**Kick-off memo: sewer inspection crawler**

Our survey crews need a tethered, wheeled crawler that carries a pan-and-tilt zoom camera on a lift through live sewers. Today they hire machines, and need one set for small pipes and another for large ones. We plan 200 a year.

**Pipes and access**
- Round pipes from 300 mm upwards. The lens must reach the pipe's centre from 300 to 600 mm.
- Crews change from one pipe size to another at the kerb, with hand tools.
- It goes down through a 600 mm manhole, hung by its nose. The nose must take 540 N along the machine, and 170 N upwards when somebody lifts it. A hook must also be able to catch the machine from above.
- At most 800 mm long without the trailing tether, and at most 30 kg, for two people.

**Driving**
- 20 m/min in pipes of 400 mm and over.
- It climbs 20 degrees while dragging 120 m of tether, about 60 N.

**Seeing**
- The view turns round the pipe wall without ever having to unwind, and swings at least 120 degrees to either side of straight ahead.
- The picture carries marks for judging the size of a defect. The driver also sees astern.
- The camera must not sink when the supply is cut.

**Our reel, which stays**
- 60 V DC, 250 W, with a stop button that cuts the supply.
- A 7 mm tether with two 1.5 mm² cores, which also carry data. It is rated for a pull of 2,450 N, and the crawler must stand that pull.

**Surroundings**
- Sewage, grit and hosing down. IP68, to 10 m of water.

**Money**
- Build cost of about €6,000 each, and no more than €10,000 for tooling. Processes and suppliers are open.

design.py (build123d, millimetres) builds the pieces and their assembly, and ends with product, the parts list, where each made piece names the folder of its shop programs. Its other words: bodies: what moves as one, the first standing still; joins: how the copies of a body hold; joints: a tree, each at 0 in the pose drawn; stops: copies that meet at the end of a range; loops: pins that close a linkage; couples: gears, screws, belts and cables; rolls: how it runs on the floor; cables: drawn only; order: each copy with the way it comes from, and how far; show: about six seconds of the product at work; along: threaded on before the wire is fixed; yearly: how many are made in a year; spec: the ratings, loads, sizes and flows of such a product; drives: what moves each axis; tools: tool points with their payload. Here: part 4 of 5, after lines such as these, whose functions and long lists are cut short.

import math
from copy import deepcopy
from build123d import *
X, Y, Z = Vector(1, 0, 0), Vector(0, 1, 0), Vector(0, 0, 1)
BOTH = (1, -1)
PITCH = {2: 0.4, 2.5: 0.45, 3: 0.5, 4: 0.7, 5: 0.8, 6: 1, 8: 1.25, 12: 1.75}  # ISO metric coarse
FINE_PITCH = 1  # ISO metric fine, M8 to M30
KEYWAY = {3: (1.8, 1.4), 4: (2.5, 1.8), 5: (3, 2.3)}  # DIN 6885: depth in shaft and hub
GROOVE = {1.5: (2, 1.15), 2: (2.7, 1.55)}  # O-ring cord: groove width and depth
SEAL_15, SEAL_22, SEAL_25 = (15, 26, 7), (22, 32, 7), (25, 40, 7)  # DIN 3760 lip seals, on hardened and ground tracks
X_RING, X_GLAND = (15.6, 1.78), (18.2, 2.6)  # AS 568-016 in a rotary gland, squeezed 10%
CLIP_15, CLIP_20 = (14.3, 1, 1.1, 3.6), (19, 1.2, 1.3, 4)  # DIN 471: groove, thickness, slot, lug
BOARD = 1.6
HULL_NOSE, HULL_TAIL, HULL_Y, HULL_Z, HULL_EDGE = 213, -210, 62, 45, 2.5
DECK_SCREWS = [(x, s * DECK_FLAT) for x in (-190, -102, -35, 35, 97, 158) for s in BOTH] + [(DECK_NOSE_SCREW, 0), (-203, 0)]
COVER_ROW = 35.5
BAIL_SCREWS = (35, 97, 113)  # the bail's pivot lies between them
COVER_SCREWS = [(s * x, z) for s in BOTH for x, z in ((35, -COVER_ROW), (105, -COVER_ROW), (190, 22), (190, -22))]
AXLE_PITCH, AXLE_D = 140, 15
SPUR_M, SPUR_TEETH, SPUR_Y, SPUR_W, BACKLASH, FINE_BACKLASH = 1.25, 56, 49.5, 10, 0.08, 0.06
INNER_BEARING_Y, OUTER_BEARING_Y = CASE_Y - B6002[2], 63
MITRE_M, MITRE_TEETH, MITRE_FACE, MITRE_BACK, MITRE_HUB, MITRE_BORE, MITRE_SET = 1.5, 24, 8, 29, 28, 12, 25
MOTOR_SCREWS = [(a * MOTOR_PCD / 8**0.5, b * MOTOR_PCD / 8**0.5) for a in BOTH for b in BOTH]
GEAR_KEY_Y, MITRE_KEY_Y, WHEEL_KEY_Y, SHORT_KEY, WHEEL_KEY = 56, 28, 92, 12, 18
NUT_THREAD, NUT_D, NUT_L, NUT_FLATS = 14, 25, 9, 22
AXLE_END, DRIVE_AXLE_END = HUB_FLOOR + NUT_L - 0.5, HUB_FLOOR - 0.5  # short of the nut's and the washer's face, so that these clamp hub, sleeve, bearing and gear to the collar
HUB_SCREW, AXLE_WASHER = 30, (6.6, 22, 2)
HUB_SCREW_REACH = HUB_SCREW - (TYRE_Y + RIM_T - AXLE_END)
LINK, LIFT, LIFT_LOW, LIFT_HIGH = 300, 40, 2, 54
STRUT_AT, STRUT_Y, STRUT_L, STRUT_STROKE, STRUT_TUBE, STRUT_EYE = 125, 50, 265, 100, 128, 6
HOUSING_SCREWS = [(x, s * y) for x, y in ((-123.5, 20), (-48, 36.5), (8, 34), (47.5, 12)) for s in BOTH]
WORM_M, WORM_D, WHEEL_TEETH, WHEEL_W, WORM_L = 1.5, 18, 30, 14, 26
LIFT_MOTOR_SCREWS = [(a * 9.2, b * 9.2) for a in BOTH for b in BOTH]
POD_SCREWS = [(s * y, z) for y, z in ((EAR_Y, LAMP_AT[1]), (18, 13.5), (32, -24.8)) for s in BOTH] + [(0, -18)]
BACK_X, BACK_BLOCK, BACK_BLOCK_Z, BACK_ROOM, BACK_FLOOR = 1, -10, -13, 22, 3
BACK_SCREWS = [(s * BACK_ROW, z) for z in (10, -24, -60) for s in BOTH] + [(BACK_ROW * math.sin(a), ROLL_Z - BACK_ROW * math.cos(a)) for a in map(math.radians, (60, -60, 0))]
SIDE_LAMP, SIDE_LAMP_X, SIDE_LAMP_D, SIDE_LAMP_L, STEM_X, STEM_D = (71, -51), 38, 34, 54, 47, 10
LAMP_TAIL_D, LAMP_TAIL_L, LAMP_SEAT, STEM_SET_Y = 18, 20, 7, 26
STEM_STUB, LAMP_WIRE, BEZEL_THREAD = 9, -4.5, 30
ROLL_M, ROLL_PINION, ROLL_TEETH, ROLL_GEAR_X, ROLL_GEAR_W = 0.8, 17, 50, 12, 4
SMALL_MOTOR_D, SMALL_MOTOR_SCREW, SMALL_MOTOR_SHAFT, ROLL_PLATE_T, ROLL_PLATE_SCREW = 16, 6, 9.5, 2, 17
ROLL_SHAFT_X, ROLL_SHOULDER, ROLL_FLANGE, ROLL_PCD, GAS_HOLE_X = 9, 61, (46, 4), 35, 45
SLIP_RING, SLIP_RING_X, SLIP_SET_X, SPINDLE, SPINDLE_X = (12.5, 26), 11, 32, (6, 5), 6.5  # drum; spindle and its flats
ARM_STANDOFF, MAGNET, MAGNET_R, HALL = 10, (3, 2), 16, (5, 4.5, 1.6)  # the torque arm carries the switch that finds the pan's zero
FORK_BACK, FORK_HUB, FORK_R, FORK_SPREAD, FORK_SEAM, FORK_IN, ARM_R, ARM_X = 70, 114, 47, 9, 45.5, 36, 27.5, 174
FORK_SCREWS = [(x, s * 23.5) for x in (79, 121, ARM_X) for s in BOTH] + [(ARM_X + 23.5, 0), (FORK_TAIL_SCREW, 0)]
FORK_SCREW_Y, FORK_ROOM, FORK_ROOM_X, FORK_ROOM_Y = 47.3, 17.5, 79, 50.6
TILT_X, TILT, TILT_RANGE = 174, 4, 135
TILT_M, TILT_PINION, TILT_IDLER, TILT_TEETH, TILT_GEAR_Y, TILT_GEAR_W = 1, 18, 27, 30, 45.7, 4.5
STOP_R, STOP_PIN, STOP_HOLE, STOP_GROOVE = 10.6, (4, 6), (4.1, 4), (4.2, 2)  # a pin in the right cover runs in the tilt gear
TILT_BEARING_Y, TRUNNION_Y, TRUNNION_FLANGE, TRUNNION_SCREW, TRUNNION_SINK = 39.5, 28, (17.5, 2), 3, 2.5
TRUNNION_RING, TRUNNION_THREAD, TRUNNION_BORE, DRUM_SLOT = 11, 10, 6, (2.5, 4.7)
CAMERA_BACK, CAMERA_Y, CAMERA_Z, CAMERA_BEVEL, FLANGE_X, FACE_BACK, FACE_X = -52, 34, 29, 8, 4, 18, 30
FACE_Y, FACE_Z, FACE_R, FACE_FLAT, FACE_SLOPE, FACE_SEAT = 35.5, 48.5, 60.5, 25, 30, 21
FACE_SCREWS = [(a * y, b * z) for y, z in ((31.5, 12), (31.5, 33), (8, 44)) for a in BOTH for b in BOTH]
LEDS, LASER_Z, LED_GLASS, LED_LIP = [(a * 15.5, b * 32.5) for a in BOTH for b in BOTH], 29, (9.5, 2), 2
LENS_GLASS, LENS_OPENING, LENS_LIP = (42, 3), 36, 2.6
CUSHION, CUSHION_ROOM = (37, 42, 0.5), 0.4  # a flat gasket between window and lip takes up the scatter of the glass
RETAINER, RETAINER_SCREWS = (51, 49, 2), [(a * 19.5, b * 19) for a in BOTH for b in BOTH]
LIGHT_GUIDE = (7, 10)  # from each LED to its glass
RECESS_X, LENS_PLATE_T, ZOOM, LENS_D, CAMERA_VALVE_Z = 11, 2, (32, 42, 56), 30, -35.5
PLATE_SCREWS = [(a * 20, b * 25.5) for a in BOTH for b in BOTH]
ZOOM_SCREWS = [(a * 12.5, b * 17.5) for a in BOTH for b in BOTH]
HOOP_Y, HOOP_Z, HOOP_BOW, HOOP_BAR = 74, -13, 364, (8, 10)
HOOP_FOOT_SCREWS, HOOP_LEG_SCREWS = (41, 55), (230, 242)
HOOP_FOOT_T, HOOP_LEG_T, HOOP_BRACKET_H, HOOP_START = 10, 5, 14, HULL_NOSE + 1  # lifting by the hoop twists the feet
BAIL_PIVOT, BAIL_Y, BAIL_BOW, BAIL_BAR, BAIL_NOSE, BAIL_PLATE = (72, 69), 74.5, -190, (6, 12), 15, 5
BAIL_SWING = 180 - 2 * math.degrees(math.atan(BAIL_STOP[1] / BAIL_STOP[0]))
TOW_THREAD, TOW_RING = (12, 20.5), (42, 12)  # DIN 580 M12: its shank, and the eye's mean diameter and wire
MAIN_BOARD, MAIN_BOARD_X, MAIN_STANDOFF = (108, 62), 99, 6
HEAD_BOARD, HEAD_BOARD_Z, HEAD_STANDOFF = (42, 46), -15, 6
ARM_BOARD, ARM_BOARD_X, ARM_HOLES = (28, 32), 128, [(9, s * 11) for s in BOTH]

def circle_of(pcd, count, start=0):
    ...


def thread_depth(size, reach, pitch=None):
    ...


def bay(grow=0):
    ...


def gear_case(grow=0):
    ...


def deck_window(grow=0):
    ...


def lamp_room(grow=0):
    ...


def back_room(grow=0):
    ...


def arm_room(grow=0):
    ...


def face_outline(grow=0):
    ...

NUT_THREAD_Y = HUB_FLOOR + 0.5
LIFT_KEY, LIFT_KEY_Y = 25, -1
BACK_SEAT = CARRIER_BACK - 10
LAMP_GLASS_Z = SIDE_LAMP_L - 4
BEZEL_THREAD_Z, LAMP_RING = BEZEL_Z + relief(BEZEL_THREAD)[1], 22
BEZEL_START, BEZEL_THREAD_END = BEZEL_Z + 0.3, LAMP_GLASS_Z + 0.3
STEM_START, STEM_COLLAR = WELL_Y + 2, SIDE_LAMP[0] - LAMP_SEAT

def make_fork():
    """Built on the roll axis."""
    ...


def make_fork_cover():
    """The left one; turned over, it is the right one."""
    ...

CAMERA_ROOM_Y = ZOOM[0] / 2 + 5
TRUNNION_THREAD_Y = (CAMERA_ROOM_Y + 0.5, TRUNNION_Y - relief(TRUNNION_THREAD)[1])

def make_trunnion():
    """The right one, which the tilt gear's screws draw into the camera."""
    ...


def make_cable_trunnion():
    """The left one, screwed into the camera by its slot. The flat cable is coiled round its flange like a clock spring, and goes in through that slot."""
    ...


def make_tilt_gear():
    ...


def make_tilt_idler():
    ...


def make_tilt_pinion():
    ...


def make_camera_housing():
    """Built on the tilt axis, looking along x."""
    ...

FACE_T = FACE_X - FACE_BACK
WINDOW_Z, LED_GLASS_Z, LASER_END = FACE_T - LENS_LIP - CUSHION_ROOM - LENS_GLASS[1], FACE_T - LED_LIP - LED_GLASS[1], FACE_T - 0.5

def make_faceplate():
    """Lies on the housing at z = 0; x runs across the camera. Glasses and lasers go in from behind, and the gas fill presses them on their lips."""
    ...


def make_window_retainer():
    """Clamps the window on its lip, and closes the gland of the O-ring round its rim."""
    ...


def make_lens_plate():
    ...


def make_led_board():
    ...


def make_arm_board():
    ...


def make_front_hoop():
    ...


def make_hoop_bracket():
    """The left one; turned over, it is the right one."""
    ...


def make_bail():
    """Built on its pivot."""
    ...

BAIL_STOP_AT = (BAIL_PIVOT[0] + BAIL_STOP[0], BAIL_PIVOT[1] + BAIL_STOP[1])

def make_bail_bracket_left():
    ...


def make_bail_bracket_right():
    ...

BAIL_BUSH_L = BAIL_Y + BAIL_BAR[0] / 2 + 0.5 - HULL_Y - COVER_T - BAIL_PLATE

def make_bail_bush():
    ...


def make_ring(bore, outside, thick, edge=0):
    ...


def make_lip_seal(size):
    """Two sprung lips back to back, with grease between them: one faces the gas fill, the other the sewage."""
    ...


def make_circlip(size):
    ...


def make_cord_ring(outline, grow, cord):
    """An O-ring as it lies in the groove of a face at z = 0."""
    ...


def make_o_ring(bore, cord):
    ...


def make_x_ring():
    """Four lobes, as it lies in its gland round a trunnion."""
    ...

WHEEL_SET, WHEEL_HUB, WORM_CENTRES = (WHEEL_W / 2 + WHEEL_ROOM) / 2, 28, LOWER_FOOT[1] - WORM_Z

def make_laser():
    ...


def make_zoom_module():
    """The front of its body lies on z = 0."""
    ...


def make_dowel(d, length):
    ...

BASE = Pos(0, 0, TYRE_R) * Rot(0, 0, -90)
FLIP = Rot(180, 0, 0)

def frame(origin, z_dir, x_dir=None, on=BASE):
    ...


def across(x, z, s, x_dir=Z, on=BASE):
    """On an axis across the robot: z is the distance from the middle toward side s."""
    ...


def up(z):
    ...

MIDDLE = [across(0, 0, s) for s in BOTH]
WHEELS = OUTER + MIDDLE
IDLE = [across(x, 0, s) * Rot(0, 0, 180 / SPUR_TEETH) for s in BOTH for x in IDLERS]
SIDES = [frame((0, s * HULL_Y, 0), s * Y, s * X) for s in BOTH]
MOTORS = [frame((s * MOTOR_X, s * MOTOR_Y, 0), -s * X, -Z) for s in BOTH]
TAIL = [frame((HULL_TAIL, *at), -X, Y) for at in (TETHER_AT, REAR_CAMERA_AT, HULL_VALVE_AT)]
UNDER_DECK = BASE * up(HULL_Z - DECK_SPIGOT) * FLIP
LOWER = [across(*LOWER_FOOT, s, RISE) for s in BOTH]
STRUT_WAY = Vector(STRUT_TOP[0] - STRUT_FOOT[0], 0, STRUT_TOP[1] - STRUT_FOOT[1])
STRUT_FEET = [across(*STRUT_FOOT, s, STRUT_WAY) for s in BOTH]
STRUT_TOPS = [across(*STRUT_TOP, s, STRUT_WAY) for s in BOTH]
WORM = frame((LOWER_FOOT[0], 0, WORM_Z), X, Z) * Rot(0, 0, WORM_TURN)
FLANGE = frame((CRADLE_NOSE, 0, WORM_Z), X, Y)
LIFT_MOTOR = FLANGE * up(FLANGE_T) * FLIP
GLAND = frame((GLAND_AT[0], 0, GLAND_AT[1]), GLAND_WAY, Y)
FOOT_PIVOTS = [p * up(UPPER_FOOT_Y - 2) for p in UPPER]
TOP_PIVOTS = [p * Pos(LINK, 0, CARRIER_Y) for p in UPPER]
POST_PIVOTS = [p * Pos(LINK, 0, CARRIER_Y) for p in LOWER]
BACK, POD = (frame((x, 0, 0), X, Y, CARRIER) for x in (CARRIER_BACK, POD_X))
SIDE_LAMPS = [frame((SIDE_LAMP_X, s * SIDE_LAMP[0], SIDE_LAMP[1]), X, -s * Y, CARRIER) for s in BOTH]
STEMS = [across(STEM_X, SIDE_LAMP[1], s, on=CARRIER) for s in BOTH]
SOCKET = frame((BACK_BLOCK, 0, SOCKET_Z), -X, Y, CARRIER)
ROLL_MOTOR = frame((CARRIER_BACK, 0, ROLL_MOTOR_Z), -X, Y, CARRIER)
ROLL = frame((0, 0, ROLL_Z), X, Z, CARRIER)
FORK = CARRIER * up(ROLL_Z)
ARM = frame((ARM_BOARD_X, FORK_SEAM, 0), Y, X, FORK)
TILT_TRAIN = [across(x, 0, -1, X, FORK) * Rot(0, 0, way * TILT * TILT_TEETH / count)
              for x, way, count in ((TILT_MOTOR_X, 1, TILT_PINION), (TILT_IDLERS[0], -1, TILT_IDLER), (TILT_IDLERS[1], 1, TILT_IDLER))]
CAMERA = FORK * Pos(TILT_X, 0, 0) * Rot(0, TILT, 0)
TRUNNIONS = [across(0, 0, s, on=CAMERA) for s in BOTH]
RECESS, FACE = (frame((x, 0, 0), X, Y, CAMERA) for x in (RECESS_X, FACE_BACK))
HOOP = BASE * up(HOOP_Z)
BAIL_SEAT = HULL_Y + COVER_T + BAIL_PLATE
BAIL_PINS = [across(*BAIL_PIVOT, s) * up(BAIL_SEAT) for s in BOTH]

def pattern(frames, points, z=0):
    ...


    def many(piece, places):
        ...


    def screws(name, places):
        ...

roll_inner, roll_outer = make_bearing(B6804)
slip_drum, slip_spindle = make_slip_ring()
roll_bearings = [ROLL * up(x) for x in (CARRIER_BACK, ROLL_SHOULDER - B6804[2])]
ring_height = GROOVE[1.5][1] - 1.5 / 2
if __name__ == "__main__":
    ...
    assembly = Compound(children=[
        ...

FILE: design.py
        ROLL * up(ROLL_GEAR_X - CLIP_20[1]) * make_circlip(CLIP_20),  # Pan circlip-1
        *many(roll_inner, roll_bearings),  # Pan bearing inner ring
        *many(roll_outer, roll_bearings),  # Pan bearing outer ring
        ROLL * up(ROLL_SHOULDER + 0.5) * make_lip_seal(SEAL_25),  # Pan seal-1
        ROLL * slip_drum,  # Slip ring drum-1
        ROLL * slip_spindle,  # Slip ring spindle-1
        *screws("ISO4026 M3x3", [ROLL * Pos(SLIP_RING[0] / 2 + 3, 0, SLIP_SET_X) * Rot(0, 90, 0)]),  # Slip ring screw
        FORK * make_fork(),  # Fork-1
        ROLL * up(FORK_BACK + ROLL_FLANGE[1] + ring_height) * make_o_ring(18.5, 1.5),  # Flange seal-1
        *screws("ISO10642 M3x10", [p * FLIP for p in pattern([ROLL], circle_of(ROLL_PCD, 4, 45), FORK_BACK)]),  # Fork screw
        ARM * make_arm_board(),  # Arm board-1
        *screws("ISO7045 M2x6", pattern([ARM], ARM_HOLES, BOARD)),  # Arm board screw
        *many(make_fork_cover(), [FORK, FORK * FLIP]),  # Fork cover
        *many(make_cord_ring(arm_room, 2, 1.5), [frame((0, s * FORK_SEAM, 0), s * Y, X, FORK) for s in BOTH]),  # Fork seal
        *screws("ISO4762 M2.5x8", [frame((x, s * FORK_SCREW_Y, z), s * Y, on=FORK) for s in BOTH for x, z in FORK_SCREWS]),  # Fork cover screw
        TILT_TRAIN[0] * up(TILT_GEAR_Y) * make_tilt_pinion(),  # Tilt pinion-1
        *many(make_tilt_idler(), [p * up(TILT_GEAR_Y) for p in TILT_TRAIN[1:]]),  # Tilt idler
        *many(make_dowel(4, 10), [p * up(FORK_SEAM - 5.5) for p in TILT_TRAIN[1:]]),  # Tilt idler pin
        TRUNNIONS[1] * up(TILT_GEAR_Y) * make_tilt_gear(),  # Tilt gear-1
        across(TILT_X - STOP_R, 0, -1, on=FORK) * up(FORK_ROOM_Y + STOP_HOLE[1] - STOP_PIN[1]) * make_dowel(*STOP_PIN),  # Tilt stop-1
        TRUNNIONS[0] * make_cable_trunnion(),  # Cable trunnion-1
        TRUNNIONS[1] * make_trunnion(),  # Trunnion-1
        *many(make_o_ring(TRUNNION_RING, 1.5), [p * up(TRUNNION_Y + ring_height) for p in TRUNNIONS]),  # Trunnion seal
        *many(make_x_ring(), [p * up(TILT_BEARING_Y - X_GLAND[1] / 2) for p in TRUNNIONS]),  # Tilt seal
        *screws("ISO4762 M2.5x25", pattern(TRUNNIONS[1:], [(s * TRUNNION_SCREW, 0) for s in BOTH], TILT_GEAR_Y + TILT_GEAR_W - TRUNNION_SINK)),  # Trunnion screw
        CAMERA * make_camera_housing(),  # Camera housing-1
        RECESS * make_zoom_module(),  # Zoom camera-1
        RECESS * make_lens_plate(),  # Lens plate-1
        *screws("ISO7045 M2x6", pattern([RECESS], ZOOM_SCREWS, LENS_PLATE_T)),  # Zoom screw
        RECESS * up(LENS_PLATE_T) * make_led_board(),  # LED board-1
        *screws("ISO4762 M2.5x8", pattern([RECESS], PLATE_SCREWS, LENS_PLATE_T + BOARD)),  # Lens plate screw
        FACE * make_faceplate(),  # Faceplate-1
        FACE * make_cord_ring(face_outline, -7.5, 1.5),  # Face seal-1

        *screws("ISO4762 M2.5x8", pattern([FACE], FACE_SCREWS, FACE_SEAT - FACE_BACK)),  # Face screw
        FACE * up(FACE_T - LENS_LIP - CUSHION[2]) * make_ring(*CUSHION),  # Window gasket-1
        FACE * up(WINDOW_Z) * make_ring(0, *LENS_GLASS),  # Window-1
        FACE * up(WINDOW_Z + GROOVE[1.5][0] / 2) * make_o_ring(LENS_GLASS[0], 1.5),  # Window seal-1
        FACE * up(WINDOW_Z - RETAINER[2]) * make_window_retainer(),  # Window retainer-1
        *screws("ISO7045 M2x5", [p * FLIP for p in pattern([FACE], RETAINER_SCREWS, WINDOW_Z - RETAINER[2])]),  # Retainer screw
        *many(make_ring(0, *LED_GLASS), pattern([FACE], LEDS, LED_GLASS_Z)),  # LED glass
        *many(make_ring(0, *LIGHT_GUIDE), pattern([FACE], LEDS, LED_GLASS_Z - LIGHT_GUIDE[1])),  # Light guide
        *many(make_laser(), pattern([FACE], [(0, s * LASER_Z) for s in BOTH], LASER_END)),  # Laser
        HOOP * make_front_hoop(),  # Front hoop-1
        *many(make_hoop_bracket(), [HOOP, HOOP * FLIP]),  # Hoop bracket
        *screws("ISO7380 M5x20", [frame((HULL_NOSE + HOOP_FOOT_T, s * y, 0), X, on=HOOP) for s in BOTH for y in HOOP_FOOT_SCREWS]),  # Hoop foot screw
        *screws("ISO7380 M4x12", [frame((x, s * (HOOP_Y + HOOP_BAR[0] / 2), 0), s * Y, on=HOOP) for s in BOTH for x in HOOP_LEG_SCREWS]),  # Hoop screw
        BASE * Pos(BAIL_PIVOT[0], 0, BAIL_PIVOT[1]) * make_bail(),  # Bail-1
        frame((0, BAIL_SEAT, 0), -Y, X) * make_bail_bracket_left(),  # Left bail bracket-1
        frame((0, BAIL_PLATE - BAIL_SEAT, 0), -Y, X) * make_bail_bracket_right(),  # Right bail bracket-1
        *screws("ISO10642 M4x16", [across(x, COVER_ROW, s) * up(BAIL_SEAT) for s in BOTH for x in BAIL_SCREWS]),  # Bail bracket screw
        *many(make_bail_bush(), BAIL_PINS),  # Bail bush
        *screws("ISO7380 M5x12", [p * up(BAIL_BUSH_L) for p in BAIL_PINS]),  # Bail screw
        *screws("ISO4762 M4x5", [across(*BAIL_STOP_AT, s) * up(BAIL_SEAT) for s in BOTH]),  # Bail stop
    ])


# ================================================================ the product
def copies(name, *numbers):
    return [f"{name}-{k}" for k in numbers]


def every(name, count):
    return copies(name, *range(1, count + 1))


def share(name, k, each):
    """The k-th set of so many copies."""
    return copies(name, *range((k - 1) * each + 1, k * each + 1))


def ones(*names, k=1):
    return [f"{name}-{k}" for name in names]


def rings(name, *numbers):
    return copies(f"{name} inner ring", *numbers) + copies(f"{name} outer ring", *numbers)


def point(place, *at):
    return [round(v, 3) for v in (place * Pos(*at) if at else place).position]


def way(place, direction=Z, length=1):
    return [round(v * length, 5) for v in (place * Pos(Vector(direction))).position - place.position]


def made(name, material, finish, **more):
    return {name: {"folder": name.lower().replace(" ", "_"), "material": material, "finish": finish, **more}}


def unit(name, material, finish, grams, *threads, **more):
    return {"bought": name, "material": material, "finish": finish, "grams": grams, **({"threads": list(threads)} if threads else {}), **more}


def thread(d, start, end, male=True, pitch=None, at=(0, 0)):
    return {"male": male, "d": d, "pitch": pitch or PITCH[d], "from": [*at, start], "to": [*at, end]}


def cross_hole(d, mouth, inward, deep, pitch=None):
    return {"male": False, "d": d, "pitch": pitch or PITCH[d], "from": list(mouth), "to": list(Vector(mouth) + inward * deep)}


def tapped_face(size, holes, deep):
    return [thread(size, 0, -deep, False, at=at) for at in holes]


def hinge(name, on, moves, place, direction=Z, **more):
    return {"name": name, "type": "hinge", "on": on, "moves": moves, "at": point(place), "axis": way(place, direction), **more}


def put(names, place=None, direction=Z, travel=120):
    return {"put": names, "from": way(place, direction), "travel": travel} if place else {"put": names}


def lead_in(names, place, *moves):
    """Comes along several straight moves, given from its place outward."""
    return {"put": names, "path": [way(place, move) for move in moves]}


def group(name, *steps):
    return {"group": name, "steps": list(steps)}


def cable(d, finish, *stations):
    """Each station is a body, its frame, a point and perhaps a direction."""
    return {"d": d, "finish": finish, "through": [[body, point(place, *at), *[way(place, Vector(v).normalized()) for v in heading]] for body, place, at, *heading in stations]}


ALUMINIUM, STAINLESS, HARD_STAINLESS, GEAR_STEEL, BRASS = "aluminium 6061-T6", "stainless steel 304", "stainless steel 420", "alloy steel 42CrMo4", "brass C360"
BRIGHT, STEEL = "aluminium", "stainless steel"
HANDS = ("left", "right")
WHEEL_NAMES = [f"{hand} {end} wheel" for hand in HANDS for end in ("front", "rear")] + [f"{hand} middle wheel" for hand in HANDS]
IDLER_NAMES = [f"{hand} {end} idler" for hand in HANDS for end in ("front", "rear")]
TILT_NAMES, TRUNNION_NAMES = ("tilt rotor", "first tilt idler", "second tilt idler"), ("Cable trunnion-1", "Trunnion-1")
SCREWS = {
    "ISO4762 M2.5x5": ["Head board screw"], "ISO4762 M2.5x8": ["Torque arm screw", "Fork cover screw", "Lens plate screw", "Face screw"], "ISO4762 M2.5x16": ["Back screw"],
    "ISO4762 M2.5x25": ["Trunnion screw"], "ISO4762 M3x4": ["Blanking screw"], "ISO4762 M3x6": ["Main board screw"], "ISO4762 M3x8": ["Lift motor screw"],
    "ISO4762 M3x10": ["Housing screw", "Pod screw"], "ISO4762 M3x12": ["Flange screw", "Clamp screw"], "ISO4762 M3x20": ["Converter screw"], "ISO4762 M4x5": ["Bail stop"],
    "ISO4762 M4x10": ["Pinion plate screw"], "ISO4762 M4x12": ["Deck screw", "Drive motor screw"], "ISO4762 M4x14": ["Mount screw"], "ISO4762 M4x25": ["Bracket screw"],
    "ISO4762 M4x35": ["Cradle screw"], "ISO4762 M5x10": ["Disc screw"], "ISO4762 M6x20": ["Rim screw"],
    "ISO10642 M3x10": ["Fork screw"], "ISO10642 M4x12": ["Cover screw"], "ISO10642 M4x16": ["Bail bracket screw"],
    "ISO4026 M3x3": ["Slip ring screw"], "ISO4026 M3x4": ["Side blank"], "ISO4026 M4x5": ["Stem set screw"], "ISO4026 M4x6": ["Mitre set screw", "Wheel set screw"],
    "ISO7380 M4x12": ["Hoop screw"], "ISO7380 M5x12": ["Bail screw"], "ISO7380 M5x20": ["Hoop foot screw", "Strut screw"], "ISO7380 M6x12": ["Axle screw"],
    "ISO7045 M2x5": ["Retainer screw"], "ISO7045 M2x6": ["Small motor screw", "Zoom screw", "Arm board screw"], "ISO7045 M6x16": ["Lift shaft screw"], "ISO7045 M6x20": ["Foot pivot screw"],
    "ISO7045 M6x25": ["Top pivot screw"], "ISO7045 M6x50": ["Post screw"], "ISO7089 M5": ["Pin washer"], "ISO2338 4x10": ["Tilt idler pin", "Drive pin"],
}
BEARINGS = {"Axle bearing": 6002, "Thin bearing": 6802, "Pan bearing": 6804, "Pinion bearing": 6804}
O_RINGS = {"Stem seal": 7.5, "Flange seal": 18.5, "Trunnion seal": TRUNNION_RING, "Sleeve seal": AXLE_D, "Lamp seal": LAMP_RING, "Window seal": LENS_GLASS[0]}
LIP_SEALS = {"Shaft seal": (SEAL_15, 6), "Axle seal": (SEAL_22, 7), "Pan seal": (SEAL_25, 12)}
WORM_BEARINGS = {"tail": ("angular contact ball bearing 708 AC, 8 x 22 x 7", 3, 9), "nose": ("angular contact ball bearing 71901 AC, 12 x 24 x 6", 3, 7)}  # face to face; grams of each ring
CORD_RINGS = {"Deck seal": (2, bay(3)), "Cover seal": (1.5, gear_case(2.3)), "Housing seal": (1.5, deck_window(3)), "Back seal": (1.5, back_room(2)),
              "Pod seal": (1.5, lamp_room(3.2)), "Fork seal": (1.5, arm_room(2)), "Face seal": (1.5, face_outline(-7.5))}
DRIVE_MOTOR = "planetary gear motor 42 mm, 24 V, 3 A, 50 rpm free, 10 N m at 43 rpm, encoder, keyed 12 mm shaft"
WORM_MOTOR = "planetary gear motor 32 mm, 24 V, 0.5 A, 25 rpm, 2.5 N m, cross-drilled 6 mm shaft"
PAN_MOTOR = "gear motor 16 mm, 12 V, 2 W, 15 rpm, 0.25 N m, encoder, slip clutch at 0.45 N m"
TILT_GEAR_MOTOR = "gear motor 16 mm, 12 V, 3 W, 10 rpm, 0.3 N m, encoder, slip clutch at 0.5 N m"
AIR_TYRE = "pneumatic tyre 7 x 2 with inner tube, 180 x 48, 50 kg"
STRUT = "stainless gas spring with eyes 6/15, stroke 100, length 265, 60 N"
SENSOR = "hollow-shaft potentiometer 10 kohm, 15 mm keyed bore"
SLIP = "capsule slip ring 12.5 mm, 18 ways, 2 A"
MITRE = "mitre gear, module 1.5, 24 teeth, hardened, 12 mm keyed bore"
SMALL_HOLES = [(s * SMALL_MOTOR_SCREW, 0) for s in BOTH]

pieces = {}
for name in ("Hull", "Deck", "Motor mount", "Pinion plate", "Wheel hub", "Wheel disc", "Rim adaptor", "Lift housing", "Worm cradle", "Motor flange", "Lower link", "Left upper link",
             "Right upper link", "Left link bracket", "Right link bracket", "Carrier", "Back cover", "Pod plate", "Pan motor plate", "Torque arm", "Fork", "Fork cover",
             "Lens plate", "Faceplate", "Window retainer"):
    pieces |= made(name, ALUMINIUM, BRIGHT)
for name in ("Drive axle", "Pivot sleeve", "Pivot post", "Pivot cap", "Lug sleeve", "Strut sleeve", "Trunnion", "Bail bush", "Tether anchor", "Clamp half",
             "Front hoop", "Hoop bracket", "Bail", "Left bail bracket", "Right bail bracket"):
    pieces |= made(name, STAINLESS, STEEL)
for name in ("Seal sleeve", "Lift shaft", "Pan shaft"):  # the lip seals run on these
    pieces |= made(name, HARD_STAINLESS, STEEL)
for name in ("Axle gear", "Idler gear", "Idler pin", "Worm"):
    pieces |= made(name, GEAR_STEEL, "steel")
for name in ("Pan pinion", "Pan gear", "Tilt pinion", "Tilt gear"):
    pieces |= made(name, BRASS, "brass")
for name in ("Main board", "Head board", "Arm board"):
    pieces |= made(name, "FR4", "green")
pieces |= made("LED board", "FR4", "white") | made("Side cover", ALUMINIUM, "black anodised")
pieces |= made("Tilt idler", "acetal (POM)", "white plastic") | made("Ribbed tyre", "rubber NR", "black rubber")
pieces |= made("Axle", STAINLESS, STEEL, threads=[thread(8, AXLE_END, AXLE_END - thread_depth(8, HUB_SCREW_REACH), False), thread(NUT_THREAD, NUT_THREAD_Y, AXLE_END, pitch=FINE_PITCH)])
pieces |= made("Axle nut", "stainless steel 303", STEEL, threads=[thread(NUT_THREAD, 0, NUT_L, False, FINE_PITCH)])
pieces |= made("Hub screw", STAINLESS, STEEL, threads=[thread(8, -2.5, -HUB_SCREW)])
pieces |= made("Lamp stem", ALUMINIUM, BRIGHT, threads=[thread(8, STEM_COLLAR + 1.5, STEM_COLLAR + STEM_STUB, pitch=FINE_PITCH)])
pieces |= made("Side lamp", ALUMINIUM, BRIGHT, threads=[cross_hole(8, (LAMP_SEAT, 0, STEM_X - SIDE_LAMP_X), -X, thread_depth(8, STEM_STUB, FINE_PITCH), FINE_PITCH),
                                                        thread(BEZEL_THREAD, BEZEL_THREAD_Z, LAMP_GLASS_Z, pitch=FINE_PITCH)])
pieces |= made("Lamp bezel", ALUMINIUM, BRIGHT, threads=[thread(BEZEL_THREAD, BEZEL_START, BEZEL_THREAD_END, False, FINE_PITCH)])
pieces |= made("Cable trunnion", STAINLESS, STEEL, threads=[thread(TRUNNION_THREAD, *TRUNNION_THREAD_Y, pitch=FINE_PITCH)])
pieces |= made("Camera housing", ALUMINIUM, BRIGHT, threads=[cross_hole(TRUNNION_THREAD, (0, TRUNNION_Y, 0), -Y, TRUNNION_Y - CAMERA_ROOM_Y, FINE_PITCH)])
pieces |= {name: {"bought": size, "finish": STEEL, "material": "stainless steel A2"} for size, names in SCREWS.items() for name in names}
pieces |= {f"{name} {ring} ring": {"bought": f"BEARING {size}"} for name, size in BEARINGS.items() for ring in ("inner", "outer")}
for end, (size, *grams) in WORM_BEARINGS.items():
    pieces |= {f"Worm {end} bearing {ring} ring": unit(size, "bearing steel 100Cr6", "steel", g) for ring, g in zip(("inner", "outer"), grams)}
for name, (cord, outline) in CORD_RINGS.items():
    girth = outline.faces()[0].outer_wire().length
    pieces[name] = unit(f"O-ring {girth / math.pi - cord:.0f} x {cord}, NBR 70, laid in a shaped groove", "rubber NBR", "black rubber", round(girth * cord**2 / 1000, 1))
pieces |= {name: {"bought": f"ORING {bore}x1.5"} for name, bore in O_RINGS.items()}
for name, (size, grams) in LIP_SEALS.items():
    pieces[name] = unit("rotary shaft seal {} x {} x {}, type DC with two sprung lips, nbr, packed with grease, for 2 bar".format(*size), "rubber", "black rubber", grams)
pieces |= {
    "Tilt seal": unit("X-ring AS 568-016, 15.6 x 1.78, NBR 80, greased", "rubber NBR", "black rubber", 0.2),
    "Circlip": unit("shaft circlip DIN 471 15 x 1, groove 14.3 x 1.1", "stainless spring steel", STEEL, 0.7, flexible=True),
    "Pan circlip": unit("shaft circlip DIN 471 20 x 1.2, groove 19 x 1.3", "spring steel", "blackened spring steel", 1.3, flexible=True),
    **{name: unit(f"round-ended key {w} x {w} x {long} (DIN 6885 form A)", "steel C45", "bright steel", round(w * w * long / 140, 1))
       for name, w, long in (("Mitre key", 4, SHORT_KEY), ("Short key", 5, SHORT_KEY), ("Lift key", 5, LIFT_KEY), ("Pan key", 3, 6))},
    "Wheel key": unit(f"round-ended key 5 x 5 x {WHEEL_KEY} (DIN 6885 form A), stainless A4", "stainless steel 316", STEEL, 3.3),
    "Gear shim": unit("shim ring DIN 988 15 x 21 x 1", "steel", "bright steel", 1.3),
    "Worm shim": unit("shim ring DIN 988 16 x 22 x 0.5", "steel", "bright steel", 0.7),
    "Pan magnet": {"bought": "MAGNET {}x{}".format(*MAGNET)},
    "Pan switch": unit("Hall switch with three leads, 5 V, 3 mA, trips at 6 mT", "epoxy", "black plastic", 0.3),
    "Worm pin": unit("slotted spring pin ISO 8752 2.5 x 12, heavy duty, 4.38 kN", "spring steel", "blackened spring steel", 0.3),
    "Tilt stop": unit("hardened dowel pin 4 m6 x 6, steel, DIN 6325", "bearing steel 100Cr6", "steel", 0.6),
    "Idler bush": unit("sintered bronze bush 10 x 14 x 10", "sintered bronze SINT-A50, oil-soaked", "bronze", 5),
    "Link bush": unit("dry-running plastic bush with flange, 10 x 12 x 7", "filled pa6 with solid lubricant", "light grey plastic", 0.6),
    "Rim spacer": unit("thick washer 6.4 x 11 x 6, stainless A2", "stainless steel A2", STEEL, 3),
    "Axle washer": unit("large washer ISO7094 M6, 22 x 2, stainless A2", "stainless steel A2", STEEL, 5.4),
    "Main standoff": unit("brass hexagon standoff, male-female, M3 x 6", "brass", "brass", 1.4, thread(3, -0.75, -6), thread(3, MAIN_STANDOFF, 0.8, False)),
    "Head standoff": unit("brass hexagon standoff, male-female, M2.5 x 6", "brass", "brass", 1, thread(2.5, -0.75, -6), thread(2.5, HEAD_STANDOFF, 0.8, False)),
    "Arm standoff": unit("brass hexagon standoff, male-female, M2.5 x 10", "brass", "brass", 1.6, thread(2.5, -0.75, -6), thread(2.5, ARM_STANDOFF, 0.8, False)),
    "Drive motor": unit(DRIVE_MOTOR, "steel and zinc", "steel", 850, *tapped_face(4, MOTOR_SCREWS, 8)), "Drive motor shaft": unit(DRIVE_MOTOR, "steel C45", "steel", 28),
    "Lift motor": unit(WORM_MOTOR, "steel and zinc", "steel", 290, *tapped_face(3, LIFT_MOTOR_SCREWS, 6)), "Lift motor shaft": unit(WORM_MOTOR, "steel C45", "steel", 6),
    "Pan motor": unit(PAN_MOTOR, "steel", "steel", 32, *tapped_face(2, SMALL_HOLES, 4.5)), "Pan motor shaft": unit(PAN_MOTOR, "steel C45", "steel", 1),
    "Tilt motor": unit(TILT_GEAR_MOTOR, "steel", "steel", 55, *tapped_face(2, SMALL_HOLES, 4.5)), "Tilt motor shaft": unit(TILT_GEAR_MOTOR, "steel C45", "steel", 1),
    "Mitre gear": unit(MITRE, "steel C45, induction hardened", "blackened steel", 85, cross_hole(4, (MITRE_HUB / 2, 0, MITRE_SET), -X, (MITRE_HUB - MITRE_BORE) / 2 - KEYWAY[4][1])),
    "Mitre pinion": unit(MITRE + ", hub 20 k6", "steel C45, induction hardened", "blackened steel", 60),
    "Worm wheel": unit("throated worm wheel, module 1.5, 30 teeth, for a right-hand worm of 18 mm, 15 mm keyed bore", "bronze CuSn12Ni, spun cast", "bronze", 205,
                       cross_hole(4, (-WHEEL_HUB / 2, 0, WHEEL_SET), X, (WHEEL_HUB - AXLE_D) / 2)),
    "Tyre": unit(AIR_TYRE, "rubber", "black rubber", 400), "Inner tube": unit(AIR_TYRE, "butyl rubber", "black rubber", 70, flexible=True),
    "Tyre valve": unit("bent tyre valve TR87 with cap", "brass", "brass", 9),
    "Rim half": unit("half of a pressed split rim for 7 x 2 tyres, four holes on 62", "steel DC01", "#e8500f paint", 125),
    "Strut tube": unit(STRUT, STAINLESS, STEEL, 70), "Strut rod": unit(STRUT, STAINLESS, "chrome", 36),
    "Lift sensor": unit(SENSOR, "PBT", "black plastic", 6), "Lift sensor rotor": unit(SENSOR, "PBT", "white plastic", 2),
    "Slip ring drum": unit(SLIP, "PBT and brass", "black plastic", 6), "Slip ring spindle": unit(SLIP, "PBT and brass", "black plastic", 1),
    "Tether socket": unit("sealed panel socket M20 x 1.5, 4 pins, 250 V, 10 A, IP68", STAINLESS, STEEL, 45, thread(20, 0, -14, pitch=1.5), thread(12, 12, 2, False, 1)),
    "Tether plug": unit("sealed cable plug, 4 pins, 250 V, 10 A, IP68, with cord grip", STAINLESS, STEEL, 60, thread(12, 0, -8, pitch=1)),
    "Head socket": unit("sealed panel socket M16 x 1.5, 8 pins, 30 V, 2 A, IP68", "brass", "nickel-plated", 24, thread(16, 0, BACK_BLOCK - BACK_SEAT, pitch=1.5), thread(12, 7, 1, False, 1)),
    "Head plug": unit("sealed cable plug M12, 8 pins, 30 V, 2 A, IP68, with cord grip", "brass", "nickel-plated", 18, thread(12, 0, -5, pitch=1)),
    "Cable gland": unit("brass cable gland M16 x 1.5, cable 5 to 9 mm, IP68", "brass", "nickel-plated", 26, thread(16, 0, -6, pitch=1.5)),
    "Rear camera": unit("sealed reversing camera with LEDs, M16 x 1.5, 12 V, 1 W, IP68", STAINLESS, STEEL, 40, thread(16, 0, -14, pitch=1.5)),
    "Gas valve": unit("gas fill valve M5 with cap and seal", "brass", "brass", 6, thread(5, 0, -5)),
    "Towing eye": unit("eye bolt DIN 580 M12, 340 kg, stainless A2", "stainless steel A2", STEEL, 180, thread(TOW_THREAD[0], 0, -TOW_THREAD[1])),
    "Line filter": unit("power-line blocking filter, potted, 2 x 22 uH, 2.2 uF and a 100 uF electrolytic on the load side, 100 V, 8 A", "copper, ferrite and potting", "black plastic", 55),
    "Converter": unit("quarter-brick DC-DC converter, 36 to 75 V in, 24 V out, 300 W, with base plate", "aluminium and potting", "black plastic", 85),
    "Gap pad": unit("thermal gap pad 22 x 14 x 7, 3 W/mK, self-adhesive, pressed to 6", "silicone", "light grey rubber", 6),
    "Brake relay": unit("sealed changeover relay for circuit boards, 14 x 13 x 9.5, 24 V coil, 10 A, 20 A briefly", "PBT and copper", "black plastic", 4),
    "Modem": unit("power-line video and data modem module, 12 V, 2 W", "ABS", "dark grey plastic", 40),
    "Desiccant": unit("silica gel cartridge, 20 g, self-adhesive", "ABS", "white plastic", 24),
    "Lamp unit": unit("LED lamp unit with reflector and driver, 21 mm, 12 V, 3 W", "aluminium", "chrome", 9),
    "Lamp glass": unit("toughened glass disc 24 x 2", "glass", "clear", 2.3), "LED glass": unit("toughened glass disc 9.5 x 2", "glass", "clear", 0.4),
    "Side glass": unit("toughened glass disc 28 x 2", "glass", "clear", 3.1),
    "Light guide": unit("acrylic light guide 7 x 10, polished ends", "acrylic", "clear", 0.5),
    "Window gasket": unit("flat gasket {} x {} x {}, NBR 60".format(*CUSHION), "rubber NBR", "black rubber", 0.2),
    "Window": unit("coated sapphire window 42 x 3", "glass", "clear", 16.5),
    "Laser": unit("sealed laser dot module 7 x 12 with a 6 mm nose, 5 V, class 2", "aluminium", "#1f4fa8 paint", 1.5),
    "Zoom camera": unit("zoom camera block, 10x optical, 1080p, 12 V, 3 W", "PC and glass", "black plastic", 110, *tapped_face(2, ZOOM_SCREWS, 5)),
}


def wheel_body(k):
    small = ones("Axle gear", "Short key", "Gear shim", "Seal sleeve", "Sleeve seal", "Wheel key", "Wheel hub", "Ribbed tyre", "Wheel disc", k=k) + share("Disc screw", k, 3)
    small += copies("Axle bearing inner ring", k, k + 6)
    if k > 4:
        return ones("Drive axle", "Mitre gear", "Mitre set screw", "Mitre key", "Axle washer", "Axle screw", k=k - 4) + small
    air = ones("Rim adaptor", "Hub screw", "Tyre", "Inner tube", "Tyre valve", k=k) + share("Drive pin", k, 2) + share("Rim half", k, 2) + share("Rim spacer", k, 4) + share("Rim screw", k, 4)
    return ones("Axle", "Axle nut", k=k) + air + small


def all_of(count, *names):
    return [copy for name in names for copy in every(name, count)]


bodies = {
    "hull": ["Hull-1"],
    **{name: wheel_body(k) for k, name in enumerate(WHEEL_NAMES, 1)},
    **{name: ones("Idler gear", "Idler bush", k=k) for k, name in enumerate(IDLER_NAMES, 1)},
    **{f"{hand} rotor": ones("Drive motor shaft", "Mitre pinion", "Pinion bearing inner ring", k=k) for k, hand in enumerate(HANDS, 1)},
    "worm": ones("Worm", "Lift motor shaft", "Worm pin", "Worm tail bearing inner ring", "Worm nose bearing inner ring"),
    "lower links": ones("Lift shaft", "Worm wheel", "Lift key", "Wheel set screw", "Lift sensor rotor") + all_of(2, "Lower link", "Thin bearing inner ring", "Circlip", "Lift shaft screw")
    + copies("Link bush", 5, 6) + copies("Pivot cap", 7, 8),
    **{f"{hand} upper link": [f"{hand.title()} upper link-1", f"Strut sleeve-{k}"] + copies("Link bush", k, k + 2) + ones("Pin washer", "Strut screw", k=k + 2) for k, hand in enumerate(HANDS, 1)},
    **{f"{hand} strut {part}": [f"Strut {part}-{k}"] for k, hand in enumerate(HANDS, 1) for part in ("tube", "rod")},
    "carrier": ones("Carrier", "Back cover", "Back seal", "Head socket", "Head plug", "Pod plate", "Pod seal", "Head board", "Pan motor plate", "Pan motor", "Pan seal", "Slip ring spindle",
                    "Torque arm", "Pan switch")
    + every("Back screw", len(BACK_SCREWS)) + every("Pod screw", len(POD_SCREWS)) + copies("Pivot sleeve", 3, 4) + copies("Pivot cap", 3, 4, 5, 6)
    + all_of(4, "Blanking screw", "Lamp unit", "Head standoff", "Head board screw")
    + all_of(2, "Side blank", "Lamp glass", "Side lamp", "Lamp seal", "Side glass", "Lamp bezel", "Lamp stem", "Stem seal", "Stem set screw", "Arm standoff", "Torque arm screw",
             "Small motor screw", "Pan bearing outer ring", "Pivot post", "Top pivot screw", "Post screw"),
    "pan rotor": ones("Pan motor shaft", "Pan pinion"),
    "fork": ones("Fork", "Pan shaft", "Pan gear", "Pan magnet", "Pan key", "Pan circlip", "Slip ring drum", "Slip ring screw", "Flange seal", "Arm board", "Tilt motor", "Tilt stop")
    + every("Fork screw", 4) + every("Fork cover screw", 2 * len(FORK_SCREWS)) + all_of(2, "Pan bearing inner ring", "Fork cover", "Fork seal", "Tilt seal", "Tilt idler pin", "Arm board screw")
    + copies("Small motor screw", 3, 4) + copies("Thin bearing outer ring", 3, 4),
    TILT_NAMES[0]: ones("Tilt motor shaft", "Tilt pinion"), TILT_NAMES[1]: ["Tilt idler-1"], TILT_NAMES[2]: ["Tilt idler-2"],
    "camera": ones("Camera housing", "Zoom camera", "Lens plate", "LED board", "Faceplate", "Face seal", "Window", "Window gasket", "Window seal", "Window retainer", "Tilt gear", "Trunnion", "Cable trunnion")
    + all_of(2, "Laser", "Trunnion seal", "Trunnion screw") + all_of(4, "Zoom screw", "Lens plate screw", "Retainer screw", "LED glass", "Light guide")
    + every("Face screw", len(FACE_SCREWS)) + copies("Thin bearing inner ring", 3, 4) + ["Gas valve-2"],
    "bail": ["Bail-1"],
}


def joined(kind, *pairs):
    return [[a, b, kind] for a, b in pairs]


def axle_of(k):
    return f"Axle-{k}" if k <= 4 else f"Drive axle-{k - 4}"


def side_of(k):
    return (1, 1, 2, 2, 1, 2)[k - 1]


# The side covers go on and off by hand: their bearings slide on the axles, and each axle's nut or screw clamps the inner ring between shim and sleeve
# The tilt bearings stay in the fork, and the trunnions' flanges bear on their inner rings
joins = joined(
    "press",
    *[pair for k in range(1, 7) for pair in (
        (f"Axle bearing outer ring-{k}", "Hull-1"), (f"Axle bearing outer ring-{k + 6}", f"Side cover-{side_of(k)}"), (f"Axle bearing inner ring-{k}", axle_of(k)),
        (f"Axle seal-{k}", f"Side cover-{side_of(k)}"))],
    *[pair for k in range(1, 5) for pair in ((f"Idler pin-{k}", "Hull-1"), (f"Idler bush-{k}", f"Idler gear-{k}"), *[(pin, f"Rim adaptor-{k}") for pin in share("Drive pin", k, 2)])],
    *[pair for k, hand in enumerate(("Left", "Right"), 1) for pair in (
        (f"Pinion bearing outer ring-{k}", f"Pinion plate-{k}"), (f"Pinion bearing inner ring-{k}", f"Mitre pinion-{k}"),
        (f"Thin bearing outer ring-{k}", "Lift housing-1"), (f"Thin bearing inner ring-{k}", "Lift shaft-1"), (f"Shaft seal-{k}", "Lift housing-1"),
        (f"Thin bearing outer ring-{k + 2}", "Fork-1"), (f"Pan bearing outer ring-{k}", "Carrier-1"),
        (f"Pan bearing inner ring-{k}", "Pan shaft-1"), (f"Tilt idler pin-{k}", "Fork-1"),
        (f"Link bush-{k}", f"{hand} upper link-1"), (f"Link bush-{k + 2}", f"{hand} upper link-1"), (f"Link bush-{k + 4}", f"Lower link-{k}"))],
    *[pair for end in ("tail", "nose") for pair in ((f"Worm {end} bearing outer ring-1", "Worm cradle-1"), (f"Worm {end} bearing inner ring-1", "Worm-1"))],
    ("Pan seal-1", "Carrier-1"), ("Worm pin-1", "Lift motor shaft-1"),
) + joined(
    "glue",
    ("Pan pinion-1", "Pan motor shaft-1"), ("Tilt pinion-1", "Tilt motor shaft-1"), *[(copy, "Hull-1") for copy in ones("Line filter", "Modem", "Desiccant")],
    ("Lift sensor-1", "Lift housing-1"), ("Pan magnet-1", "Pan gear-1"), ("Pan switch-1", "Torque arm-1"),
    *[(copy, "Faceplate-1") for copy in every("LED glass", 4) + every("Laser", 2)], *[(f"Light guide-{k}", f"LED glass-{k}") for k in range(1, 5)], ("Gap pad-1", "Deck-1"), ("Tilt stop-1", "Fork cover-2"),
    *[(f"Mitre pinion-{k}", f"Drive motor shaft-{k}") for k in (1, 2)],  # retaining compound on the keyed seat, against fretting as the drive reverses
    *[(f"Ribbed tyre-{k}", f"Wheel hub-{k}") for k in range(1, 7)],
    *[(f"Brake relay-{k}", "Main board-1") for k in (1, 2)],  # soldered
    *[(f"Lamp stem-{k}", f"Side lamp-{k}") for k in (1, 2)],  # sealant on the thread and under the collar
    *[(f"Tyre valve-{k}", f"Inner tube-{k}") for k in range(1, 5)],
    *[pair for k in (1, 2) for pair in ((f"Lamp glass-{k}", "Pod plate-1"), (f"Lamp unit-{k}", "Carrier-1"), (f"Lamp unit-{k + 2}", f"Side lamp-{k}"))],
)

OUTWARD = (Z, -Z)  # in each side's frame, the robot's left
joints = [
    *[hinge(name, "hull", name, place * up(OUTER_BEARING_Y), OUTWARD[side_of(k) - 1]) for k, (name, place) in enumerate(zip(WHEEL_NAMES, WHEELS), 1)],
    *[hinge(name, "hull", name, place * up(SPUR_Y), OUTWARD[side_of(k) - 1]) for k, (name, place) in enumerate(zip(IDLER_NAMES, IDLE), 1)],
    *[hinge(f"{hand} rotor", "hull", f"{hand} rotor", place) for hand, place in zip(HANDS, MOTORS)],
    hinge("lift", "hull", "lower links", LOWER[1], range=[LIFT_LOW - LIFT, LIFT_HIGH - LIFT]),
    hinge("worm", "hull", "worm", WORM),
    hinge("carrier pivot", "lower links", "carrier", POST_PIVOTS[1]),
    *[joint for hand, upper, foot, top in zip(HANDS, FOOT_PIVOTS, STRUT_FEET, STRUT_TOPS) for joint in (
        hinge(f"{hand} upper link", "hull", f"{hand} upper link", upper * up(5)),
        hinge(f"{hand} strut foot", "hull", f"{hand} strut tube", foot * up(STRUT_Y)),
        {"name": f"{hand} strut", "type": "slide", "on": f"{hand} strut tube", "moves": f"{hand} strut rod", "at": point(top, 0, 0, STRUT_Y), "axis": way(top, X),
         "range": [round(STRUT_L - STRUT_STROKE - STRUT_WAY.length, 1), round(STRUT_L - STRUT_WAY.length, 1)]})],
    hinge("pan", "carrier", "fork", ROLL * up(ROLL_SHOULDER)),
    hinge("pan rotor", "carrier", "pan rotor", ROLL_MOTOR, -Z),
    hinge("tilt", "fork", "camera", TRUNNIONS[1], range=[TILT - TILT_RANGE, TILT + TILT_RANGE]),
    *[hinge(name, "fork", name, place * up(TILT_GEAR_Y)) for name, place in zip(TILT_NAMES, TILT_TRAIN)],
    hinge("bail", "hull", "bail", BAIL_PINS[0], range=[0, round(BAIL_SWING, 1)], holds_by="hand"),
]
loops = [loop for hand, pivot, top in zip(HANDS, TOP_PIVOTS, STRUT_TOPS) for loop in (
    {"between": [f"{hand} upper link", "carrier"], "at": point(pivot, 0, 0, 5), "axis": way(pivot)},
    {"between": [f"{hand} strut rod", f"{hand} upper link"], "at": point(top, 0, 0, STRUT_Y), "axis": way(top)})]


def couple(follows, drive, ratio, *between):
    return {"follows": follows, "drive": drive, "ratio": ratio, "between": list(between)}


couples = [
    *[mesh for k, hand in enumerate(HANDS, 1) for mesh in (
        couple(f"{hand} front idler", f"{hand} front wheel", -1, f"Idler gear-{2 * k - 1}", f"Axle gear-{2 * k - 1}"),
        couple(f"{hand} middle wheel", f"{hand} front idler", -1, f"Axle gear-{k + 4}", f"Idler gear-{2 * k - 1}"),
        couple(f"{hand} rear idler", f"{hand} middle wheel", -1, f"Idler gear-{2 * k}", f"Axle gear-{k + 4}"),
        couple(f"{hand} rear wheel", f"{hand} rear idler", -1, f"Axle gear-{2 * k}", f"Idler gear-{2 * k}"))],
    *[couple(f"{hand} rotor", f"{hand} middle wheel", s, f"Mitre pinion-{k}", f"Mitre gear-{k}") for k, (hand, s) in enumerate(zip(HANDS, BOTH), 1)],
    couple("worm", "lift", -WHEEL_TEETH, "Worm-1", "Worm wheel-1"),
    couple("pan rotor", "pan", -ROLL_TEETH / ROLL_PINION, "Pan pinion-1", "Pan gear-1"),
    couple(TILT_NAMES[2], "tilt", -TILT_TEETH / TILT_IDLER, "Tilt idler-2", "Tilt gear-1"),
    couple(TILT_NAMES[1], TILT_NAMES[2], -1, "Tilt idler-1", "Tilt idler-2"),
    couple(TILT_NAMES[0], TILT_NAMES[1], -TILT_IDLER / TILT_PINION, "Tilt pinion-1", "Tilt idler-1"),
]

# ---------------------------------------------------------------- order of assembly
order = [put(["Hull-1"])]
for k, p in enumerate(WHEELS, 1):
    order += [put(rings("Axle bearing", k), p, travel=40), group(f"axle {k}", put([axle_of(k)]), put([f"Short key-{k}"], p, X, 15)), put([f"@axle {k}"], p, travel=70)]
order += [put([f"Idler pin-{k}"], p, travel=40) for k, p in enumerate(IDLE, 1)]
for k, p in enumerate(MIDDLE, 1):
    order += [put([f"Mitre key-{k}"], p, X, 70), lead_in([f"Mitre gear-{k}"], p, (0, 0, -15), (90, 0, 0)), put([f"Mitre set screw-{k}"], p, X, 70)]
for k, p in enumerate(MOTORS, 1):
    order += [group(f"motor {k}", put([f"Motor mount-{k}"]), put(ones("Drive motor", "Drive motor shaft", k=k), p, -Z, 40), put(share("Drive motor screw", k, 4), p, travel=30),
                    group(f"pinion {k}", put([f"Pinion plate-{k}"]), put(rings("Pinion bearing", k), p, travel=20), put([f"Mitre pinion-{k}"], p, travel=20)),
                    put([f"@pinion {k}"], p, travel=30), put(share("Pinion plate screw", k, 2), p, travel=40)),
              lead_in([f"@motor {k}"], p, (0, 0, -6), (-90, 0, 0))]
order += [put(share("Mount screw", k, 4), p, travel=50) for k, p in enumerate(SIDES, 1)]
order += [put([name], p, travel=90) for k, p in enumerate(WHEELS, 1) for name in ones("Axle gear", "Gear shim", k=k)]
for k, p in enumerate(IDLE, 1):
    order += [group(f"idler {k}", put([f"Idler gear-{k}"]), put([f"Idler bush-{k}"], p, travel=20)), put([f"@idler {k}"], p, travel=90)]
for k, p in enumerate(SIDES, 1):
    own = [n for n in range(1, 7) if side_of(n) == k]
    order += [put([f"Cover seal-{k}"], p, travel=80),
              group(f"cover {k}", put([f"Side cover-{k}"]), *[put(rings("Axle bearing", n + 6), p, -Z, 20) for n in own], put(copies("Axle seal", *own), p, travel=20)),
              put([f"@cover {k}"], p, travel=80), put(share("Cover screw", k, len(COVER_SCREWS) + len(BAIL_SCREWS)), p, travel=80),
              put(copies("Sleeve seal", *own), p, travel=60), put(copies("Seal sleeve", *own), p, travel=60)]
order += [put(["Line filter-1"], BASE, travel=100), *[lead_in([name], BASE, (0, -2, 0), (0, 0, 70)) for name in ones("Modem", "Desiccant")]]
order += [put(ones("Tether socket", "Rear camera", "Gas valve") + every("Towing eye", 2), TAIL[0], travel=30)]
order += [
    group("worm drive", put(["Worm cradle-1"]), put(["Worm shim-1"], FLANGE, travel=70), put(rings("Worm tail bearing", 1), FLANGE, travel=70),
          group("worm", put(["Worm-1"]), put(rings("Worm nose bearing", 1), FLANGE, travel=20)), put(["@worm"], FLANGE, travel=70),
          group("lift motor", put(ones("Lift motor", "Lift motor shaft")), put(["Worm pin-1"], WORM, X, 30), put(["Motor flange-1"], LIFT_MOTOR, travel=30),
                put(every("Lift motor screw", 4), LIFT_MOTOR, travel=40)),
          put(["@lift motor"], FLANGE, travel=30), put(every("Flange screw", 4), FLANGE, travel=100)),
    group("lift drive", put(["Lift housing-1"]), lead_in(ones("Lift sensor", "Lift sensor rotor"), BASE, (0, 2, 0), (0, 0, -50)), put(["Worm wheel-1"], BASE, -Z, 50),
          group("lift shaft", put(["Lift shaft-1"]), put(["Lift key-1"], LOWER[0], X, 15)), put(["@lift shaft"], LOWER[0], travel=110),
          lead_in(["Wheel set screw-1"], LOWER[0], (-8, 0, 0), way(LOWER[0].inverse() * BASE, -Z, 40)),
          *[step for k, p in enumerate(LOWER, 1) for step in (put(rings("Thin bearing", k), p, travel=35), put([f"Circlip-{k}"], p, travel=30), put([f"Shaft seal-{k}"], p, travel=30))],
          put(["@worm drive"], BASE, -Z, 50), put(every("Cradle screw", 4), BASE, -Z, 50), put(["Cable gland-1"], GLAND, travel=30)),
    group("deck", put(["Deck-1"]), put(["Housing seal-1"], BASE, travel=10), put(["@lift drive"], BASE, travel=50), put(every("Housing screw", len(HOUSING_SCREWS)), BASE, travel=70),
          put(every("Main standoff", 4) + ones("Converter", "Gap pad"), UNDER_DECK, travel=50), group("main board", put(["Main board-1"]), put(every("Brake relay", 2), UNDER_DECK, travel=20)), put(["@main board"], UNDER_DECK, travel=50),
          put(every("Main board screw", 4) + every("Converter screw", 4), UNDER_DECK, travel=50)),
    put(["Deck seal-1"], BASE, travel=40), put(["@deck"], BASE, travel=60), put(every("Deck screw", len(DECK_SCREWS)), BASE, travel=80),
    put(ones("Left link bracket", "Right link bracket"), BASE, travel=60), put(every("Bracket screw", 4), BASE, travel=80),
    group("camera", put(["Camera housing-1"]), put(["Gas valve-2"], FACE, -Z, 70)),

    group("fork", put(["Fork-1"]), put(ones("Tilt motor", "Tilt motor shaft"), FORK, Y, 110), put(copies("Small motor screw", 3, 4) + every("Tilt idler pin", 2), FORK, -Y, 20),
          group("pan shaft", put(["Pan shaft-1"]), put(ones("Slip ring drum", "Slip ring spindle"), ROLL, -Z, 40), put(["Slip ring screw-1"], ROLL, X, 20)),
          put(["Flange seal-1"], ROLL, -Z, 20), put(["@pan shaft"], ROLL, -Z, 20), put(every("Fork screw", 4), ROLL, -Z, 80),
          put(["Arm board-1"], ARM, travel=20), put(every("Arm board screw", 2), ARM, travel=20), put(["@camera"], CAMERA, X, 100),
          *[step for k, (p, name) in enumerate(zip(TRUNNIONS, TRUNNION_NAMES), 1) for step in (
              put([f"Tilt seal-{k}"], p, travel=20), put(rings("Thin bearing", k + 2), p, travel=20),
              group(f"trunnion {k}", put([name]), put([f"Trunnion seal-{k}"], p, -Z, 20)), put([f"@trunnion {k}"], p, travel=40))],
          *[put([name], FORK, -Y, 20) for name in ones("Tilt gear", "Tilt pinion") + every("Tilt idler", 2)], put(every("Trunnion screw", 2), FORK, -Y, 40),
          # the flat cable is threaded and plugged at both ends while the camera and the arm are still open
          group("zoom", put(["Zoom camera-1"]), put(["Lens plate-1"], FACE, travel=20), put(every("Zoom screw", 4), FACE, travel=20)),
          put(["@zoom"], FACE, travel=80), put(["LED board-1"], FACE, travel=20), put(every("Lens plate screw", 4), FACE, travel=30), put(["Face seal-1"], FACE, travel=20),
          group("face", put(["Faceplate-1"]), put(["Window gasket-1"] + every("LED glass", 4) + every("Laser", 2), FACE, -Z, 20), put(["Window-1"] + every("Light guide", 4), FACE, -Z, 20),
                put(["Window seal-1"], FACE, -Z, 20), put(["Window retainer-1"], FACE, -Z, 20), put(every("Retainer screw", 4), FACE, -Z, 20)),
          put(["@face"], FACE, travel=20), put(every("Face screw", len(FACE_SCREWS)), FACE, travel=30),
          group("gear cover", put(["Fork cover-2"]), put(["Tilt stop-1"], FORK, Y, 20)),
          *[step for k, (p, cover) in enumerate(zip(TRUNNIONS, ("Fork cover-1", "@gear cover")), 1) for step in (
              put([f"Fork seal-{k}"], p, travel=20), put([cover], p, travel=20), put(share("Fork cover screw", k, len(FORK_SCREWS)), p, travel=30))]),
    group("head", put(["Carrier-1"]), put(every("Lamp unit", 2), POD, travel=30), put(["Pod seal-1"], POD, travel=10),
          group("pod plate", put(["Pod plate-1"]), put(every("Lamp glass", 2), POD, -Z, 10)), put(["@pod plate"], POD, travel=10), put(every("Pod screw", len(POD_SCREWS)), POD, travel=20),
          *[step for k, (lamp, stem) in enumerate(zip(SIDE_LAMPS, STEMS), 1) for step in (
              group(f"lamp {k}", put([f"Side lamp-{k}"]), put([f"Lamp unit-{k + 2}"], lamp, travel=30), *[put([name], lamp, travel=15) for name in ones("Lamp seal", "Side glass", "Lamp bezel", k=k)],
                    put([f"Lamp stem-{k}"], stem, -Z, 20), put([f"Stem seal-{k}"], stem, -Z, 10)), put([f"@lamp {k}"], stem, travel=50))],
          put(every("Stem set screw", 2), POD, travel=50), put(rings("Pan bearing", 2), ROLL, travel=50), put(["Pan seal-1"], ROLL, travel=40), put(["@fork"], ROLL, travel=100),
          put(rings("Pan bearing", 1), ROLL, -Z, 30), put(["Pan key-1"], ROLL, X, 120),
          group("pan drive", put(["Pan motor plate-1"]), put(ones("Pan motor", "Pan motor shaft"), ROLL, travel=20), put(every("Small motor screw", 2), ROLL, -Z, 20), put(["Pan pinion-1"], ROLL, -Z, 20)),
          put(["@pan drive"], ROLL, -Z, 60), put(every("Arm standoff", 2) + every("Head standoff", 4), ROLL, -Z, 40),
          group("pan gear", put(["Pan gear-1"]), put(["Pan magnet-1"], ROLL, -Z, 10)), put(["@pan gear"], ROLL, -Z, 30), put(["Pan circlip-1"], ROLL, -Z, 20),
          group("torque arm", put(["Torque arm-1"]), put(["Pan switch-1"], ROLL, travel=10)), put(["@torque arm"], ROLL, -Z, 20), put(every("Torque arm screw", 2), ROLL, -Z, 20),
          put(["Head board-1"], ROLL, -Z, 30), put(every("Head board screw", 4), ROLL, -Z, 40),
          group("back", put(["Back cover-1"]), put(["Head socket-1"], SOCKET, travel=20), put(["Back seal-1"], BACK, travel=10)), put(["@back"], ROLL, -Z, 30),
          put(every("Back screw", len(BACK_SCREWS)), ROLL, -Z, 50), put(every("Blanking screw", 4), BASE, travel=20),
          *[put([f"Side blank-{k}"], stem, travel=20) for k, stem in enumerate(STEMS, 1)]),
]
for k, (hand, p) in enumerate(zip(("Left", "Right"), LOWER), 1):
    order += [put([f"Pivot sleeve-{k}"], p, travel=100),
              group(f"upper link {k}", put([f"{hand} upper link-1"]), put(copies("Link bush", k, k + 2), p, -Z, 30), put([f"Pivot sleeve-{k + 2}"], p, -Z, 30)), put([f"@upper link {k}"], p, travel=100),
              put([f"Pivot cap-{k}"], p, travel=100), put([f"Foot pivot screw-{k}"], p, travel=100), put(ones("Lug sleeve", "Strut sleeve", k=k), p, travel=100),
              put(ones("Strut tube", "Strut rod", k=k), p, travel=100), put(copies("Pin washer", k, k + 2), p, travel=100), put(copies("Strut screw", k, k + 2), p, travel=100),
              group(f"lower link {k}", put([f"Lower link-{k}"]), put([f"Link bush-{k + 4}"], p, -Z, 30), put([f"Pivot post-{k}"], p, -Z, 30)), put([f"@lower link {k}"], p, travel=100),
              put([f"Pivot cap-{k + 6}"], p, travel=100), put([f"Lift shaft screw-{k}"], p, travel=100)]
order += [put(["@head"], BASE, X, 150), put(["Head plug-1"], SOCKET, travel=30)]
for k, p in enumerate(LOWER, 1):
    order += [put(copies("Pivot cap", k + 2, k + 4), p, travel=100), put(ones("Top pivot screw", "Post screw", k=k), p, travel=100),
              put([f"{HANDS[k - 1].title()} bail bracket-1"], p, travel=100), put(share("Bail bracket screw", k, len(BAIL_SCREWS)) + [f"Bail stop-{k}"], p, travel=100)]
order += [put(["Bail-1"], BASE, -X, 400)]
for k, p in enumerate(BAIL_PINS, 1):
    order += [put([name], p, travel=80) for name in ones("Bail bush", "Bail screw", k=k)]
order += [put(every("Hoop bracket", 2), BASE, X, 40), put(every("Hoop foot screw", 4), BASE, X, 60), put(["Front hoop-1"], BASE, X, 60)]
order += [put(share("Hoop screw", k, 2), p, travel=80) for k, p in enumerate(SIDES, 1)]
